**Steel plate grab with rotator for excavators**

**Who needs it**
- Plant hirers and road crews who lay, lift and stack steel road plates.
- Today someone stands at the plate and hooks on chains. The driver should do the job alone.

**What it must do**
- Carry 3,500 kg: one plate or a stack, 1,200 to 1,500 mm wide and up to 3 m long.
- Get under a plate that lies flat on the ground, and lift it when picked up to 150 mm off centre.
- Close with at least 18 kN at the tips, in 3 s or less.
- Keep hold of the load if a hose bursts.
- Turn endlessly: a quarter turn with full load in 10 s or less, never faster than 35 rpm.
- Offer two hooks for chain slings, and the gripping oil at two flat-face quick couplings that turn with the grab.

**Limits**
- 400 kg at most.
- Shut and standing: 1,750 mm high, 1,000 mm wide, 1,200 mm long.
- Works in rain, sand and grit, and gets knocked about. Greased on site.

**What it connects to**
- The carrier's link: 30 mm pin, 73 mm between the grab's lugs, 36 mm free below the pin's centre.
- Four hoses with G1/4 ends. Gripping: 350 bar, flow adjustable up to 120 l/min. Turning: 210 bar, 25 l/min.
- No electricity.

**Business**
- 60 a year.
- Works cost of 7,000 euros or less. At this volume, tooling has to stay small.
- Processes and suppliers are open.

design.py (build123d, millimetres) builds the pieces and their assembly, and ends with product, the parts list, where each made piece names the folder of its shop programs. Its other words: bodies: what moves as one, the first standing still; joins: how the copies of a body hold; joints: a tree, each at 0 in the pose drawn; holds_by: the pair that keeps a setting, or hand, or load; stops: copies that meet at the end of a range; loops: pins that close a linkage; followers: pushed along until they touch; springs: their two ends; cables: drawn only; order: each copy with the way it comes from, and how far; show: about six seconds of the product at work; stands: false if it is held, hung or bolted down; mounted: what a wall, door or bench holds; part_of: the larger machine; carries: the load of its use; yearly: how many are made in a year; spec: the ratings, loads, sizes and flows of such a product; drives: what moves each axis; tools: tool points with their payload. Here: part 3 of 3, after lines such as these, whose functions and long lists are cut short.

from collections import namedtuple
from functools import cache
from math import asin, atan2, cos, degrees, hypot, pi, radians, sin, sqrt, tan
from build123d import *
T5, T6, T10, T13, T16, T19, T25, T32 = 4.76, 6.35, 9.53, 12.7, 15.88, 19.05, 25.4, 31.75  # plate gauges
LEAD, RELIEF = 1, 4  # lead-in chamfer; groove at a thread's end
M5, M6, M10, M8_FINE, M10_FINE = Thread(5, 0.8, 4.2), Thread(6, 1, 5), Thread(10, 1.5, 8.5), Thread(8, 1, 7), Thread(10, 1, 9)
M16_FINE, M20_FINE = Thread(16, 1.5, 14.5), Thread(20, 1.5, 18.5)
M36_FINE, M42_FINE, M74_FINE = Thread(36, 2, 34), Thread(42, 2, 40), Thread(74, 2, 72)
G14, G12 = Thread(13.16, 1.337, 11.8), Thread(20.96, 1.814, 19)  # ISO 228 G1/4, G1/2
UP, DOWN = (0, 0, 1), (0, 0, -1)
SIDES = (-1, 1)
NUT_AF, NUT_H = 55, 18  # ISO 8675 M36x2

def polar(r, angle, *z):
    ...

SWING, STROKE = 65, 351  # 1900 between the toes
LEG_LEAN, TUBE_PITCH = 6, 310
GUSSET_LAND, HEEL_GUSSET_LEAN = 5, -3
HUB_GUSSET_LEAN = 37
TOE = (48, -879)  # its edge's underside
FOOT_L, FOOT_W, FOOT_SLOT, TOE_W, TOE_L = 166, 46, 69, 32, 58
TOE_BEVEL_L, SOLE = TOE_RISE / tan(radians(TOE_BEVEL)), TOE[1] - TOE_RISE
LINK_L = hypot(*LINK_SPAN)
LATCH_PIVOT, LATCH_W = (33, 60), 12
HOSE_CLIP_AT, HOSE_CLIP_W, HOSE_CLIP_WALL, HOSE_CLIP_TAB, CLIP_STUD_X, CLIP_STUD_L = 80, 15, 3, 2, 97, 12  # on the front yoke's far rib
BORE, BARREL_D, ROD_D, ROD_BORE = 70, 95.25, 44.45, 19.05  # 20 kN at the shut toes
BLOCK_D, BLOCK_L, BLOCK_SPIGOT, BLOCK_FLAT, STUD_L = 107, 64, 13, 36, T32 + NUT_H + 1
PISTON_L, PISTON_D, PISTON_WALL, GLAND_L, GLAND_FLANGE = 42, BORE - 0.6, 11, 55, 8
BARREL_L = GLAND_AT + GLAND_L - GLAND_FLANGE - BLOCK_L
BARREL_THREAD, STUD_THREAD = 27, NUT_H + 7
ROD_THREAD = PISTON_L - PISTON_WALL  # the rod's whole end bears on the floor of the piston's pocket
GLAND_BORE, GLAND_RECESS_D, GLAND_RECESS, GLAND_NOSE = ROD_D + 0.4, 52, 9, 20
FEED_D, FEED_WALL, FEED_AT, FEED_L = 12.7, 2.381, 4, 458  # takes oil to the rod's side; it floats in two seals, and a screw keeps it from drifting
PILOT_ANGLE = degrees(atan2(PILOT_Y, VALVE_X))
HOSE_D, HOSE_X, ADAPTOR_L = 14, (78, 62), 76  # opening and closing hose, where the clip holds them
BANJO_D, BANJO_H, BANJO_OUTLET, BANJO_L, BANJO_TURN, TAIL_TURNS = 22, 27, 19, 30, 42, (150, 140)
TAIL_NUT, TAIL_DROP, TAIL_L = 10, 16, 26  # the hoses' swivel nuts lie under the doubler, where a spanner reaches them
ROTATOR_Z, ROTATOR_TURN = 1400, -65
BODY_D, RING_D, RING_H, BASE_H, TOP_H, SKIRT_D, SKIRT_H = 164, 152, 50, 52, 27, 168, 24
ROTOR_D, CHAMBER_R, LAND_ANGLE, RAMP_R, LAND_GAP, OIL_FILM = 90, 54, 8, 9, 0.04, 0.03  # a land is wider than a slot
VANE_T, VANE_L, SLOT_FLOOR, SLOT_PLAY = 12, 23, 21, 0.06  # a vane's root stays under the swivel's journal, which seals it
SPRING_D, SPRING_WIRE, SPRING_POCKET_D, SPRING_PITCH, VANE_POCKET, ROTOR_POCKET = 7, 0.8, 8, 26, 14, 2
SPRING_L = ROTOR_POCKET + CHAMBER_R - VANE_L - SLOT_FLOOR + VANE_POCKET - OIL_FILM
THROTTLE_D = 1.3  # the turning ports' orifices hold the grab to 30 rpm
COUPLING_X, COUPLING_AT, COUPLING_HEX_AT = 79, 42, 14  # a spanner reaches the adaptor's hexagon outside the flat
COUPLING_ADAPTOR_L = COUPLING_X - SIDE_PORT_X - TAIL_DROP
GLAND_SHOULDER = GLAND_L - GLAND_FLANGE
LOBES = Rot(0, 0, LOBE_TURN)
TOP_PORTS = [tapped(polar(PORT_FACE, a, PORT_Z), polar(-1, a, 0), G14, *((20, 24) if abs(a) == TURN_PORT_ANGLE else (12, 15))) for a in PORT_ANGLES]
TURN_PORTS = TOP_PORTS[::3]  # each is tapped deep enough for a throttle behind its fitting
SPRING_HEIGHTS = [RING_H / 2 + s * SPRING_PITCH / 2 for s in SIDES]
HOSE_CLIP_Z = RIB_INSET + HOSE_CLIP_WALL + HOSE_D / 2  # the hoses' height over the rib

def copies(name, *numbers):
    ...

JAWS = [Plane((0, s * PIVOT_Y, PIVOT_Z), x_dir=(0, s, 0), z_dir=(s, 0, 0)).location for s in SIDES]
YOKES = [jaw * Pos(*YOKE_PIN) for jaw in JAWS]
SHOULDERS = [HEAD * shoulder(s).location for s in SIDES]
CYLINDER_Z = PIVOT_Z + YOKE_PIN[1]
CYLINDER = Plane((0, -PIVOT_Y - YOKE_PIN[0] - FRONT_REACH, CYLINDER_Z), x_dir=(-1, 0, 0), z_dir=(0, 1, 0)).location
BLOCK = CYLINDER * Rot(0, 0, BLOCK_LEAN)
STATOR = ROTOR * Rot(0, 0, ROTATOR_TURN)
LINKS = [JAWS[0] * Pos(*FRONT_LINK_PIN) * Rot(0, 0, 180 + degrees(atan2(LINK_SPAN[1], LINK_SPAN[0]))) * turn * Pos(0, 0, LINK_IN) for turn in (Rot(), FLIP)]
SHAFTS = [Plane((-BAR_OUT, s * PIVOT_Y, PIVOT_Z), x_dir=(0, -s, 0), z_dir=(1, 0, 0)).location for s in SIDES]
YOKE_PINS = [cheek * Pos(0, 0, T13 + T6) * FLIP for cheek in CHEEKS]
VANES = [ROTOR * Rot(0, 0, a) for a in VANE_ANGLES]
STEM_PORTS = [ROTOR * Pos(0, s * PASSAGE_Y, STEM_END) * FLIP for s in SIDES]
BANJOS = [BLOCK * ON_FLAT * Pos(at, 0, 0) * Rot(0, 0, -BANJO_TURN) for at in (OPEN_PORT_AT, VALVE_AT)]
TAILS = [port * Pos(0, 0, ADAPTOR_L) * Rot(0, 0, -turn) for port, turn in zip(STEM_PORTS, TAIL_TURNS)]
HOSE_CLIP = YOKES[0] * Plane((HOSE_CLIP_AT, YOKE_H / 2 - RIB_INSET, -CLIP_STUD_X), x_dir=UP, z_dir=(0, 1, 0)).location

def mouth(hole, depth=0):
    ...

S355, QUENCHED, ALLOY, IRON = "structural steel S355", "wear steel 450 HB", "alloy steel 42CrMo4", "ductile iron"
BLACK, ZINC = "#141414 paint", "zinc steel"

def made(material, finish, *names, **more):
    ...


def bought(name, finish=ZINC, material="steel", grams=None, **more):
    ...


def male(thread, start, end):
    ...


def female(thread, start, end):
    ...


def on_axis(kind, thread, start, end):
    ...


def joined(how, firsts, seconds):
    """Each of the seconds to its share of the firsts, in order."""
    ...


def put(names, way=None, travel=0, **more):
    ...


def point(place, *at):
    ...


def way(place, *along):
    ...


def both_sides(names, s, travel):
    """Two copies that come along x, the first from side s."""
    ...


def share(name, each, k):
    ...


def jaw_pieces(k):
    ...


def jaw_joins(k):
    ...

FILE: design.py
def jaw_steps(k):
    p, s = jaw_pieces(k), SIDES[k]
    outward = (0, s, 0)
    return [put(p["Hub"]), *both_sides(p["Ear"], s, 130), *both_sides(p["Arm"], s, 50), put(p["Hub gusset"], way(JAWS[k], *polar(1, HUB_GUSSET_LEAN - 90, 0)), 150),
            put(p["Upper collar"][:2], outward, 120), put(p["Upper tube"], (1, 0, 0), 620), *both_sides(p["Upper collar"][2:4], s, 270),
            *both_sides(p["Upper collar"][4:], s, 40), put(p["Leg"][0], (s, 0, 0), 30), put(p["Lower collar"][0], (-s, 0, 0), 30), put(p["Lower tube"], (-s, 0, 0), 40),
            put(p["Lower collar"][1], (-s, 0, 0), 40), put(p["Leg"][1], (-s, 0, 0), 30), put(p["Gusset"], way(JAWS[k], *polar(1, LEG_LEAN, 0)), 120),
            put(p["Heel gusset"], way(JAWS[k], *polar(1, HEEL_GUSSET_LEAN, 0)), 120), put(p["Foot"], (0, -s, 0), 130),
            *both_sides(p["Main bush"], s, 50), put(p["Yoke bush"], (s, 0, 0), 40), put(p["Link bush"], (s, 0, 0), 40)]


def yoke_pieces(k):
    end = ("Front", "Rear")[k]
    return {"Web": copies(f"{end} web", 1, 2), "Rib": copies(f"{end} rib", 1, 2, 3, 4), "Cheek": [f"Left cheek-{k + 1}", f"Right cheek-{k + 1}"],
            **{name: share(name, n, k) for name, n in {"End plate": 1, "Cylinder nut": 1, "Lock plate": 1, "Lock plate screw": 1, "Yoke pin": 2, "Yoke flag": 2,
                                                           "Yoke flag washer": 2, "Yoke flag screw": 2}.items()},
            "Nipple": copies("Grease nipple", 3 + 2 * k, 4 + 2 * k)}


def yoke_joins(k):
    p = yoke_pieces(k)
    return [j for a, b in (("End plate", "Web"), ("Web", "Rib"), ("Cheek", "Rib"), ("Yoke pin", "Yoke flag")) for j in joined("weld", p[a], p[b])]


def yoke_steps(k):
    p, s = yoke_pieces(k), SIDES[k]
    return [put(p["End plate"]), *both_sides(p["Web"], s, 20), put(p["Rib"][:2], (s, 0, 0), 40), put(p["Rib"][2:], (-s, 0, 0), 40), *both_sides(p["Cheek"], s, 40),
            *([put("Clip stud-1", UP, 10)] if k == 0 else [])]


def flag_pin(name, pin, flag, nipples, place):
    """A pin with its flag welded on, and its nipples."""
    return {"group": name, "steps": [put(pin), put(flag, way(place, 0, 0, -1), 20), *[put(n, way(place, 0, 0, z), 30) for n, z in zip(nipples, (-1, 1))]]}


def link_pieces(k):
    return [f"Timing link-{k + 1}", f"Inner link-{k + 1}", *share("Link pin", 2, k), *share("Shim", 2, k), *share("Circlip", 2, k), *copies("Grease nipple", 9 + 2 * k, 10 + 2 * k)]


def everything(pieces):
    return [c for names in pieces.values() for c in names]


HOSE_LOOPS = [[(-75, 61, 1149), (-61, 146, 1134), (15, 181, 1113), (91, 140, 1098), (126, 59, 1093), (127, -31, 1094), (110, -119, 1098), (89, -206, 1098)],
              [(-46, 108, 1143), (-2, 162, 1116), (67, 148, 1089), (108, 85, 1077), (117, 8, 1078), (106, -68, 1086), (87, -143, 1094), (70, -218, 1097)]]


def hose(k):
    """From the rotator's shaft, in one loop out of the head's back, along the far web and through the clip to its banjo.
    The clip keeps it 15 from the guard tube. As the jaws open the loop rolls 80 further back, and its radius stays over 60."""
    start, end, clip = TAILS[k], BANJOS[k], [point(HOSE_CLIP, CLIP_STUD_X - HOSE_X[k], s * HOSE_CLIP_W / 2, HOSE_CLIP_Z) for s in SIDES]
    loop = [point(start, TAIL_L, 0, TAIL_DROP), *HOSE_LOOPS[k], clip[0]]
    headings = [way(start, 1, 0, 0), *[tuple((Vector(b) - Vector(a)).normalized()) for a, b in zip(loop, loop[2:])]]
    return {"d": HOSE_D, "finish": "black rubber", "through": [
        *[["head", at, heading] for at, heading in zip(loop, headings)], *[["barrel", at, TO_FRONT] for at in clip],
        ["barrel", point(end, BANJO_L, 0, BANJO_OUTLET), way(end, -1, 0, 0)]]}


X, TO_REAR, TO_FRONT = (1, 0, 0), (0, 1, 0), (0, -1, 0)
STUD = on_axis(male, G14, 0, -11)
RUBBER, URETHANE = dict(finish="black rubber", material="rubber NBR"), dict(finish="#2050a0 plastic", material="TPU")
BUSH = dict(finish="blackened steel", material="hardened steel")
HOOK_NAME, THRUST_NAME = "bolt-on excavator hook 4 t with sprung latch", "thrust ball bearing 51114, 70x95x18"
THIN_NUT = bought("ISO 8675 thin nut M36x2", "blackened steel", grams=225, threads=on_axis(female, M36_FINE, 0, NUT_H))
GRIP_BAR, TURN_BAR, PAYLOAD = 350, 210, 3500
HOLD_BAR = 460  # 1.3 times the gripping pressure, so that the counterbalance valve reseats above it
PUSH = round(GRIP_BAR / 10 * pi / 4 * (BORE ** 2 - FEED_D ** 2), -3)  # N
TORQUE = round(TURN_BAR / 10 * RING_H * (CHAMBER_R ** 2 - (ROTOR_D / 2) ** 2) / 1000, -1)  # N m, before leakage and friction

product = {
    "name": "Steel plate grab with rotator",
    "yearly": 60,
    "pieces": {
        **made(S355, BLACK, "Front ear", "Rear ear", "Hub gusset", "Lower tube", "Upper collar", "Lower collar", "Gusset", "Heel gusset", "Saddle", "Doubler",
               "Socket flange", "Socket", "Shaft flag", "Locking strip", "Front web", "Rear web", "Front rib", "Rear rib", "Left cheek", "Right cheek", "Lock plate",
               "Yoke flag", "Guard tube", "Guard cap", "Hose guard"),
        **made(QUENCHED, BLACK, "Foot", "Leg", "Arm", "Arch", "Flag bar", "Nut bar", "End plate", "Timing link", "Inner link"),
        **made(ALLOY, BLACK, "Hub", "Upper tube"),  # quenched and tempered hollow bar, welded with preheat
        **made(ALLOY, "blackened steel", "Main shaft", "Yoke pin", "Link pin"),
        **made(ALLOY, ZINC, "Suspension pin"),
        **made("aluminium 5052-H32", "aluminium", "Data plate"),
        **made(S355, BLACK, "End block", threads=on_axis(male, M36_FINE, STUD_THREAD - STUD_L, -STUD_L)),
        **made(S355, BLACK, "Barrel", threads=on_axis(female, M74_FINE, BARREL_L, BARREL_L - BARREL_THREAD)),
        **made(S355, "chrome", "Rod", threads=on_axis(male, M42_FINE, 0, ROD_THREAD - RELIEF)),
        **made(S355, "steel", "Rod end"),
        **made(S355, "chrome", "Feed tube"),
        **made(IRON, "cast iron", "Piston", threads=on_axis(female, M42_FINE, PISTON_L, PISTON_WALL + RELIEF)),
        **made(IRON, "cast iron", "Gland", threads=on_axis(male, M74_FINE, GLAND_NOSE, GLAND_SHOULDER - RELIEF)),
        **made(IRON, BLACK, "Rotator top", "Rotator base"),
        **made(ALLOY, BLACK, "Cam ring"),
        **made(ALLOY, "steel", "Rotor shaft"),
        **made("phosphor bronze", "bronze", "Wear plate"),
        **made("case-hardening steel 16MnCr5", "steel", "Vane"),
        **made("spring steel", "steel", "Vane spring"),
        "Guard screw": {"bought": "ISO4762 M6x12"},
        "Housing screw": {"bought": "ISO4762 M10x100", "finish": "blackened steel"},
        "Housing dowel": {"bought": "ISO2338 8x70"},
        "Face ring": bought("O-ring 124x2, 90 Shore A", grams=2, **RUBBER),

        "Throttle": bought(f"screw-in throttle G1/4 with a {THROTTLE_D} orifice", grams=4, threads=on_axis(male, G14, 0, -5)),
        "Breather": bought("sintered vent plug M6", "bronze", "sintered bronze", 1, threads=on_axis(male, M6, 0, -6)),
        "Thrust housing washer": bought(THRUST_NAME, "steel", grams=120),
        "Thrust shaft washer": bought(THRUST_NAME, "steel", grams=230),
        "Rotor bush": bought("PTFE-lined steel-backed bush ISO 3547 60x65x10", "steel", grams=37),
        "Neck bush": bought("PTFE-lined steel-backed bush ISO 3547 70x75x15", "steel", grams=65),
        "Shaft seal": bought("rotary shaft seal 70x81x4.2, 300 bar", grams=6, **URETHANE),
        "Thrust shim": bought("shim ring DIN 988 75x95x0.5", "steel", grams=10),
        "Shuttle valve": bought("shuttle valve insert 8 mm, 350 bar", "steel", grams=3),
        "Swivel seal": bought("rotary seal 70x62.5x3.2, 400 bar", grams=4, **URETHANE),
        "Coupling adaptor": bought("long stud adaptor G1/4 to M16x1.5, ISO 8434-1 8S, 630 bar", grams=70, threads=STUD + on_axis(male, M16_FINE, COUPLING_ADAPTOR_L, COUPLING_ADAPTOR_L - 12)),
        "Coupling elbow": bought("elbow with swivel nut M16x1.5 to G1/2, 400 bar", grams=150,
                                 threads=[*on_axis(female, M16_FINE, -TAIL_NUT, 0), male(G12, (COUPLING_AT, 0, TAIL_DROP), (COUPLING_AT + 12, 0, TAIL_DROP))]),
        "Quick coupling": bought("flat-face quick coupling ISO 16028 size 10, socket half, G1/2, heavy series, 400 bar", grams=300, threads=on_axis(female, G12, 0, 13)),
        "Cable tie": bought("cable tie 4.8 x 200", "black plastic", "PA6", 1, flexible=True),
        "Hose adaptor": bought("long stud adaptor G1/4 to M16x1.5, ISO 8434-1 8S, 630 bar", grams=110, threads=STUD + on_axis(male, M16_FINE, ADAPTOR_L, ADAPTOR_L - 12)),
        "Hose tail": bought("90 degree hose tail with swivel nut M16x1.5, DN8, 400 bar", BLACK, grams=60, threads=on_axis(female, M16_FINE, -TAIL_NUT, 0)),
        "Hose banjo": bought("banjo hose end G1/4 with its sealing rings, DN8, 400 bar", BLACK, grams=65),
        "Banjo bolt": bought("banjo bolt G1/4 with hexagon socket, 400 bar", BLACK, grams=35, threads=on_axis(male, G14, 4 - BANJO_H, -BANJO_H - 11)),
        "Clip stud": bought("weld stud ISO 13918 M6x12", BLACK, grams=3, threads=on_axis(male, M6, CLIP_STUD_L, 1)),
        "Hose clip": bought("rubber-lined clip DIN 3016 for two 14 mm hoses", grams=22),
        "Clip nut": {"bought": "ISO4032 M6"},
        "Feed tube screw": {"bought": "ISO4026 M5x10"},
        "Socket bolt": {"bought": "ISO4017 M16x70"},
        "Socket washer": {"bought": "ISO7089 M16"},
        "Socket nut": {"bought": "ISO7040 M16"},
        "Spring clip": bought("spring cotter DIN 11024, 5 mm wire", material="spring steel", grams=42),
        "Hook": bought(HOOK_NAME, "#8c8c8c paint", grams=1950),
        "Hook latch": bought(HOOK_NAME, "#8c8c8c paint", grams=55),
        "Hook screw": {"bought": "ISO10642 M12x45", "finish": ZINC},
        "Hook nut": {"bought": "ISO7040 M12"},
        "Shaft flag screw": {"bought": "ISO10642 M10x25", "finish": "blackened steel"},
        "Shaft nut": THIN_NUT,
        "Cylinder nut": THIN_NUT,
        "Strip bolt": {"bought": "ISO4017 M10x25"},
        "Main bush": bought("hardened steel bush DIN 1498 45x55x45", grams=275, **BUSH),
        "Yoke bush": bought("hardened steel bush DIN 1498 35x45x30", grams=145, **BUSH),
        "Link bush": bought("hardened steel bush DIN 1498 30x38x30", grams=100, **BUSH),
        "Shim": bought("shim ring DIN 988 30x42x1", "steel", grams=5),
        "Circlip": bought("circlip DIN 471 30x1.5", "blackened steel", "spring steel", 3),
        "Lock plate screw": {"bought": "ISO4762 M6x16"},
        "Yoke flag washer": {"bought": "ISO7089 M10", "finish": "blackened steel"},
        "Yoke flag screw": {"bought": "ISO4762 M10x20", "finish": "blackened steel"},
        "Grease nipple": bought("grease nipple DIN 71412 A M8x1", grams=4, threads=on_axis(male, M8_FINE, 0, -5.5)),
        "Block dowel": {"bought": "ISO2338 8x20"},
        "Non-return valve": bought("non-return valve cartridge M20x1.5 with its seals, 500 bar, 40 l/min", BLACK, grams=70, threads=on_axis(male, M20_FINE, 0, -11)),
        "Counterbalance valve": bought(f"counterbalance valve cartridge M20x1.5 with its seals, 500 bar, set to {HOLD_BAR} bar, 70 l/min, pilot 4:1", BLACK, grams=90, threads=on_axis(male, M20_FINE, 0, -11)),
        "Shaft plug": bought("sealing plug DIN 906 M16x1.5", grams=12, threads=on_axis(male, M16_FINE, 0, -10)),
        "Gallery plug": bought("sealing plug DIN 906 M10x1", grams=4, threads=on_axis(male, M10_FINE, 0, -8)),
        "Pilot plug": bought("sealing plug DIN 906 M8x1", grams=2, threads=on_axis(male, M8_FINE, 0, -8)),
        "Gland ring": bought("O-ring 64x3.5, 90 Shore A", grams=3, **RUBBER),
        "Gland back-up ring": bought("split back-up ring 64.4x70x1.4", "white plastic", "PTFE", 2, flexible=True),
        "Feed tube ring": bought("polyurethane O-ring 12.3x2.4, 93 Shore A", grams=1, **URETHANE),
        "Feed tube seal": bought("double-acting rod seal 12.7x17.6x3.2 with back-up rings, 500 bar", grams=1, **URETHANE),
        "Rod guide ring": bought("split guide ring 44.45x47.45x9.7", "#a0602c plastic", "PTFE", 5, flexible=True),
        "Piston guide ring": bought("split guide ring 70x67x9.7", "#a0602c plastic", "PTFE", 8, flexible=True),
        "Rod seal": bought("rod seal 44.45x54.45x10, 400 bar", grams=7, **URETHANE),
        "Wiper": bought("wiper seal 44.45x52.45x5", grams=3, **URETHANE),
        "Piston seal": bought("piston seal 70x54.5x6.3, 500 bar", grams=10, **URETHANE),
    },
    "bodies": {
        "housing": ["Rotator top-1"],
        "head": ["Saddle-1", "Doubler-1", "Flag bar-1", "Nut bar-1", "Socket flange-1", "Socket-1", "Suspension pin-1", "Spring clip-1", "Cable tie-1", "Locking strip-1", "Rotor shaft-1",
                 "Thrust shaft washer-1", *copies("Grease nipple", 1, 2, 7, 8), *share("Swivel seal", 3, 0),
                 *[c for name in ("Arch", "Hook", "Main shaft", "Shaft flag", "Shaft flag screw", "Shaft nut", "Strip bolt", "Coupling adaptor", "Coupling elbow", "Quick coupling",
                                 "Hose adaptor", "Hose tail", "Shaft plug") for c in share(name, 2, 0)],
                 *[c for name in ("Socket bolt", "Socket washer", "Socket nut") for c in share(name, 4, 0)],
                 *[c for name in ("Hook screw", "Hook nut", "Vane spring") for c in share(name, 8, 0)]],
        **{f"vane {k}": [f"Vane-{k}", f"Shuttle valve-{k}"] for k, _ in enumerate(VANES, 1)}, "latch 1": ["Hook latch-1"], "latch 2": ["Hook latch-2"],
        "front jaw": everything(jaw_pieces(0)), "rear jaw": everything(jaw_pieces(1)), "link 1": link_pieces(0), "link 2": link_pieces(1),
        "barrel": [*everything(yoke_pieces(0)), "Data plate-1", "End block-1", "Block dowel-1", "Non-return valve-1", "Counterbalance valve-1", "Gallery plug-1", "Pilot plug-1",
                   *share("Hose banjo", 2, 0), *share("Banjo bolt", 2, 0), "Clip stud-1", "Hose clip-1", "Clip nut-1", "Barrel-1", "Feed tube-1", "Feed tube ring-1", "Feed tube screw-1",
                   "Gland-1", "Gland ring-1", "Gland back-up ring-1", "Rod guide ring-1", "Rod seal-1", "Wiper-1"],
        "rod": [*everything(yoke_pieces(1)), "Piston-1", "Piston guide ring-1", "Piston guide ring-2", "Piston seal-1", "Feed tube seal-1", "Rod-1", "Rod end-1", "Guard cap-1", "Guard tube-1"],
    },
    # Welds are MAG fillets, with a throat of 8 on the hubs and 5 elsewhere. The barrel's is a full-penetration butt weld; the rod's is a friction weld.
    # Hubs, ears, bars, webs and cheeks are welded on ground mandrels that fill their bored seats and stay in until the piece is cold.
    # On the jaws' tubes the welds' toes are ground smooth, against fatigue.
    # Their beads, and the bevels that are ground by hand on the end plates, aren't drawn
    # Glue is anaerobic locker in the cylinder's threads and on the shuttle valves, and adhesive foil under the data plate. Every screw in a tapped hole also gets locker.
    # The steel bushes are slotted, and grip by their own oversize; seals, rings and clips are stretched or folded into their grooves
    "joins": [
        *jaw_joins(0), *jaw_joins(1), *yoke_joins(0), *yoke_joins(1),
        *joined("weld", ["Saddle-1"], ["Doubler-1", "Arch-1", "Arch-2", "Flag bar-1", "Nut bar-1"]), ["Socket-1", "Socket flange-1", "weld"],
        *joined("weld", share("Main shaft", 2, 0), share("Shaft flag", 2, 0)), *joined("press", share("Timing link", 2, 0), share("Link pin", 4, 0)),
        ["Front rib-4", "Clip stud-1", "weld"], ["Rod-1", "Piston-1", "glue"], ["Barrel-1", "Gland-1", "glue"],
        ["End block-1", "Barrel-1", "weld"], ["Rod-1", "Rod end-1", "weld"], ["Guard cap-1", "Guard tube-1", "weld"], ["End block-1", "Block dowel-1", "press"],
        *joined("snap", share("Link pin", 4, 0), share("Circlip", 4, 0)), ["Suspension pin-1", "Spring clip-1", "snap"],
        ["Gland-1", "Gland ring-1", "snap"], ["Piston-1", "Piston seal-1", "snap"], ["Quick coupling-2", "Cable tie-1", "tie"],
        ["Front web-1", "Data plate-1", "glue"], ["Rotator top-1", "Rotor bush-1", "press"], *joined("glue", share("Vane", 4, 0), share("Shuttle valve", 4, 0)),
        *joined("press", ["Cam ring-1"], share("Housing dowel", 2, 0)), ["Rotator base-1", "Neck bush-1", "press"], ["Rotor shaft-1", "Thrust shaft washer-1", "press"],
    ],
    "joints": [
        {"name": "rotator", "type": "hinge", "on": "housing", "moves": "head", "at": (0, 0, ROTATOR_Z), "axis": UP},
        *[{"name": f"vane {k + 1}", "type": "slide", "on": "head", "moves": f"vane {k + 1}", "at": point(p, CHAMBER_R - VANE_L, 0, RING_H / 2), "axis": way(p, 1, 0, 0),
           "range": [ROTOR_D / 2 - CHAMBER_R, 0]} for k, p in enumerate(VANES)],
        *[{"name": name, "type": "hinge", "on": "head", "moves": name, "at": point(p, 0, 0, 0), "axis": way(p, 0, 0, 1), "range": [0, SWING]} for name, p in zip(("front jaw", "rear jaw"), JAWS)],
        {"name": "yoke", "type": "hinge", "on": "front jaw", "moves": "barrel", "at": point(YOKES[0], 0, 0, 0), "axis": X},
        {"name": "cylinder", "type": "slide", "on": "barrel", "moves": "rod", "at": (0, 0, CYLINDER_Z), "axis": TO_FRONT, "range": [0, STROKE]},
        *[{"name": f"link {k + 1}", "type": "hinge", "on": "front jaw", "moves": f"link {k + 1}", "at": point(p, 0, 0, 0), "axis": X} for k, p in enumerate(LINKS)],
        *[{"name": f"latch {k + 1}", "type": "hinge", "on": "head", "moves": f"latch {k + 1}", "at": point(p, LATCH_PIVOT[0], 0, LATCH_PIVOT[1]), "axis": way(p, 0, -1, 0),
           "range": [0, 35], "holds_by": [f"Hook latch-{k + 1}", f"Hook-{k + 1}"]} for k, p in enumerate(SHOULDERS)],
    ],
    "loops": [{"between": ["rod", "rear jaw"], "at": point(YOKES[1], 0, 0, 0), "axis": X},
              *[{"between": [f"link {k + 1}", "rear jaw"], "at": point(p, LINK_L, 0, 0), "axis": X} for k, p in enumerate(LINKS)]],
    "stops": [{"joint": "cylinder", "at": 0, "between": ["Piston-1", "Gland-1"]}, {"joint": "cylinder", "at": STROKE, "between": ["Piston-1", "End block-1"]}],
    # Springs lift the vanes, and the oil under them then holds them out
    "followers": [{"joint": f"vane {k}", "between": [f"Vane-{k}", "Cam ring-1"], "toward": 1} for k, _ in enumerate(VANES, 1)],
    "springs": [{"copy": f"Vane spring-{2 * k + i + 1}", "from": ["head", point(p, SLOT_FLOOR - ROTOR_POCKET, 0, z)], "to": [f"vane {k + 1}", point(p, SLOT_FLOOR - ROTOR_POCKET + SPRING_L, 0, z)]}
                for k, p in enumerate(VANES) for i, z in enumerate(SPRING_HEIGHTS)],
    "drives": [{"joint": "rotator", "by": ["Cam ring-1", "Rotor shaft-1"], "rated": round(0.75 * TORQUE), "peak": round(0.83 * TORQUE), "speed": 150},
               {"joint": "cylinder", "by": ["Barrel-1", "Piston-1"], "rated": round(0.9 * PUSH), "peak": PUSH, "speed": 175, "brake": True}],  # its brake is the counterbalance valve
    "tools": [{"on": f"Foot-{2 * k + 1}", "at": point(jaw, TOE[0] + TOE_L, SOLE + T19, 0), "payload_kg": PAYLOAD / 2} for k, jaw in enumerate(JAWS)],
    # There are no electrics: the carrier supplies two oil circuits, at the four G1/4 ports under and beside the hose guard.
    # Turning, 210 bar and 25 l/min, of which it takes 9 at most: outer ports, throttles, the cam ring's galleries and kidneys, vanes. Trapped oil brakes the shaft, which can creep.
    # Gripping, 350 bar and 40 l/min: middle ports, ring grooves, the shaft's drillings, then two hoses to the end block,
    #   compact DN8 hose, ISO 18752, 350 bar, least radius 55, in chafe sleeves;
    #   closing: non-return valve, piston; opening: feed tube, rod, and the pilot of the counterbalance valve, which holds the load if a hose bursts.
    # The two self-sealing couplings tap the same drillings. Letting go of the cab's levers, or its lockout, stops both circuits.
    "cables": [hose(0), hose(1)],
    "order": [
        *[{"group": name, "steps": jaw_steps(k)} for k, name in enumerate(("front jaw", "rear jaw"))],
        *[{"group": name, "steps": yoke_steps(k)} for k, name in enumerate(("front yoke", "rear yoke"))],
        *[{"group": f"link {k + 1}", "steps": [put(f"Timing link-{k + 1}"), put(share("Link pin", 2, k), (s, 0, 0), 60), put(link_pieces(k)[-2:], (s, 0, 0), 20)]} for k, s in enumerate(SIDES)],
        *[flag_pin(f"shaft {k}", f"Main shaft-{k}", f"Shaft flag-{k}", copies("Grease nipple", k, k + 6), p) for k, p in enumerate(SHAFTS, 1)],
        *[flag_pin(f"yoke pin {k}", f"Yoke pin-{k}", f"Yoke flag-{k}", copies("Grease nipple", k + 2), p) for k, p in enumerate(YOKE_PINS, 1)],
        {"group": "socket", "steps": [put("Socket flange-1"), put("Socket-1", UP, 20)]},
        {"group": "head", "steps": [
            put("Saddle-1"), put("Doubler-1", DOWN, 270), put("Arch-1", TO_FRONT, 40), put("Arch-2", TO_REAR, 40), put(["Flag bar-1", "Nut bar-1"], DOWN, 20),
            *[step for k, p in enumerate(SHOULDERS) for step in (put([f"Hook-{k + 1}", f"Hook latch-{k + 1}"], way(p, 0, 0, 1), 20),
                                                                 put(share("Hook screw", 4, k), way(p, 0, 0, 1), 50), put(share("Hook nut", 4, k), way(p, 0, 0, -1), 25))],
            put("@socket", UP, 20), put(share("Socket bolt", 4, 0), DOWN, 75), put(share("Socket washer", 4, 0), UP, 30), put(share("Socket nut", 4, 0), UP, 30)]},
        {"group": "gland", "steps": [put("Gland-1"), put(["Gland ring-1", "Gland back-up ring-1", "Rod guide ring-1", "Rod seal-1", "Wiper-1"], TO_FRONT, 60)]},
        {"group": "piston", "steps": [put("Piston-1"), put(["Piston seal-1", "Piston guide ring-1", "Piston guide ring-2", "Feed tube seal-1"], TO_FRONT, 45)]},
        {"group": "rod", "steps": [put("Rod-1"), put("Rod end-1", TO_REAR, 20), put("@gland", TO_FRONT, 90), put("@piston", TO_FRONT, 35)]},
        {"group": "guard", "steps": [put("Guard cap-1"), put("Guard tube-1", TO_FRONT, 10)]},
        {"group": "cylinder", "steps": [
            put("End block-1"), put("Barrel-1", TO_REAR, 20), put("Feed tube ring-1", TO_REAR, 460), put("Feed tube-1", TO_REAR, 520),
            put("Feed tube screw-1", way(BLOCK, 0, 1, 0), 55), put("Block dowel-1", TO_FRONT, 15),
            put("Gallery plug-1", way(BLOCK, -1, 0, 0), 15), put("Pilot plug-1", way(BLOCK, *polar(1, PILOT_ANGLE, 0)), 12),
            put(["Non-return valve-1", "Counterbalance valve-1"], way(BLOCK, 0, 1, 0), 50),
            put("@rod", TO_REAR, 100), put("@guard", TO_REAR, 470),
            *[step for k, (name, out) in enumerate((("@front yoke", TO_FRONT), ("@rear yoke", TO_REAR)), 1) for step in (
                put(name, out, 360), put(f"Cylinder nut-{k}", out, 25), put(f"Lock plate-{k}", out, 25), put(f"Lock plate screw-{k}", out, 25))],
            put("Data plate-1", (-1, 0, 0), 15)]},
        {"group": "rotator top", "steps": [put("Rotator top-1"), put("Rotor bush-1", DOWN, 55), put("Face ring-2", DOWN, 5), put("Breather-1", way(STATOR, -1, 0, 0), 45),
                                           *[put(f"Throttle-{k}", way(STATOR * mouth(h), 0, 0, 1), 30) for k, h in enumerate(TURN_PORTS, 1)]]},
        *[{"group": f"vane {k}", "steps": [put(f"Vane-{k}"), put(f"Shuttle valve-{k}", way(p, 0, 1, 0), 12)]} for k, p in enumerate(VANES, 1)],
        # The thrust bearing comes apart: a sleeve presses its shaft washer onto the bare shaft, which stands on the rotor's top face, so the balls take no force.
        # The wear plate goes on first, as it can't pass that washer. Balls and cage are drawn with the shaft washer, but are laid on the housing washer
        {"group": "rotor", "steps": [
            put("Rotor shaft-1"), put("Wear plate-1", DOWN, 160), put("Thrust shaft washer-1", DOWN, 160), put(share("Shaft plug", 2, 0), UP, 15), put(share("Swivel seal", 3, 0), UP, 45),
            *[step for k, p in enumerate(VANES) for step in (put(share("Vane spring", 2, k), way(p, 1, 0, 0), 40), put(f"@vane {k + 1}", way(p, 1, 0, 0), 25))]]},
        {"group": "cam ring", "steps": [put("Cam ring-1"), put(share("Housing dowel", 2, 0), UP, 65)]},
        # A sleeve covers the stem's holes as it passes the seal, and a tapered one holds the vanes in until the cam ring is over them: the motor's sealing edges stay sharp.
        {"group": "rotator", "steps": [
            put("Rotator base-1"), put("Shaft seal-1", DOWN, 12), put("Neck bush-1", UP, 45), put("Thrust shim-1", UP, 32),
            put("Thrust housing washer-1", UP, 32), put("Face ring-1", UP, 5), put("@rotor", UP, 160), put("@cam ring", UP, 115),
            put("@rotator top", UP, 55), put(share("Housing screw", 12, 0), DOWN, 105), put("Hose guard-1", UP, 20), put(share("Guard screw", 2, 0), UP, 15),
            put(share("Hose adaptor", 2, 0), DOWN, 15), *both_sides(share("Coupling adaptor", 2, 0), -1, 20), *both_sides(share("Coupling elbow", 2, 0), -1, 20),
            put(share("Quick coupling", 2, 0), TO_FRONT, 15)]},
        put("@front jaw"), put("@link 1", (-1, 0, 0), 55), put("@rear jaw", X, 55), put("@link 2", X, 55),
        *[put(f"Inner link-{k}", (-s, 0, 0), 20) for k, s in enumerate(SIDES, 1)],
        *[put(share(name, 2, k), (-s, 0, 0), 10) for name in ("Shim", "Circlip") for k, s in enumerate(SIDES)], put("@cylinder", UP, 120),
        *[step for k, p in enumerate(YOKE_PINS, 1) for step in (
            put(f"@yoke pin {k}", way(p, 0, 0, -1), 70), put(f"Yoke flag washer-{k}", way(p, 0, 0, -1), 10), put(f"Yoke flag screw-{k}", way(p, 0, 0, -1), 25))],
        put("@head", UP, 260), put("@shaft 1", (-1, 0, 0), 460), put("@shaft 2", (-1, 0, 0), 460), put(share("Shaft flag screw", 2, 0), (-1, 0, 0), 30),
        put(share("Shaft nut", 2, 0), X, 25), put("Locking strip-1", X, 35), put(share("Strip bolt", 2, 0), X, 30),
        put("@rotator", UP, 150), put("Suspension pin-1", X, 135), put("Spring clip-1", TO_FRONT, 50), put(share("Hose tail", 2, 0), DOWN, 12), put("Cable tie-1", in_place="tied"),
        put(share("Hose banjo", 2, 0), way(BLOCK, 0, 1, 0), 15), put(share("Banjo bolt", 2, 0), way(BLOCK, 0, 1, 0), 45), put("Hose clip-1", UP, 15), put("Clip nut-1", UP, 15),
    ],
    "show": [{"move": {"cylinder": STROKE}, "seconds": 2}, {"move": {"rotator": 90}, "seconds": 1}, {"move": {"cylinder": 160}, "seconds": 1},
             {"move": {"rotator": 360}, "seconds": 2}, {"move": {"cylinder": 0}, "seconds": 1}],
    "carries": [{"on": share("Foot", 4, 0), "newtons": round(9.81 * PAYLOAD)}],
    "stands": False, "mounted": ["Rotator top-1"], "part_of": "excavator",
    "spec": {
        "grams": 360000,
        "mates": [["Rotator top-1", "G1/4"]],
        "work": [{"drive": "cylinder", "by": "fluid", "out": "front jaw", "travel": SWING, "rated": PUSH}],
        "loads": [{"in": "Barrel-1", "bar": HOLD_BAR}, {"in": "Cam ring-1", "bar": TURN_BAR}],
        "flows": [*[{"of": "oil", "bar": GRIP_BAR, "bore": 5, "in": point(STATOR * mouth(port), 0, 0, -9), "out": point(end, 0, 0, -22)} for port, end in zip(TOP_PORTS[1:3], STEM_PORTS)],
                  *[{"of": "oil", "bar": TURN_BAR, "bore": THROTTLE_D, "in": point(STATOR * mouth(port), 0, 0, -9), "out": point(STATOR * LOBES, *polar(ROTOR_D / 2 + 2, s * 33, RING_H / 2))}
                    for s, port in zip(SIDES, TURN_PORTS)],
                  {"of": "oil", "bar": GRIP_BAR, "bore": 5, "in": point(BANJOS[0], 0, 0, -20), "out": point(CYLINDER, 0, 0, FEED_AT + FEED_L + 20)}],
    },
}
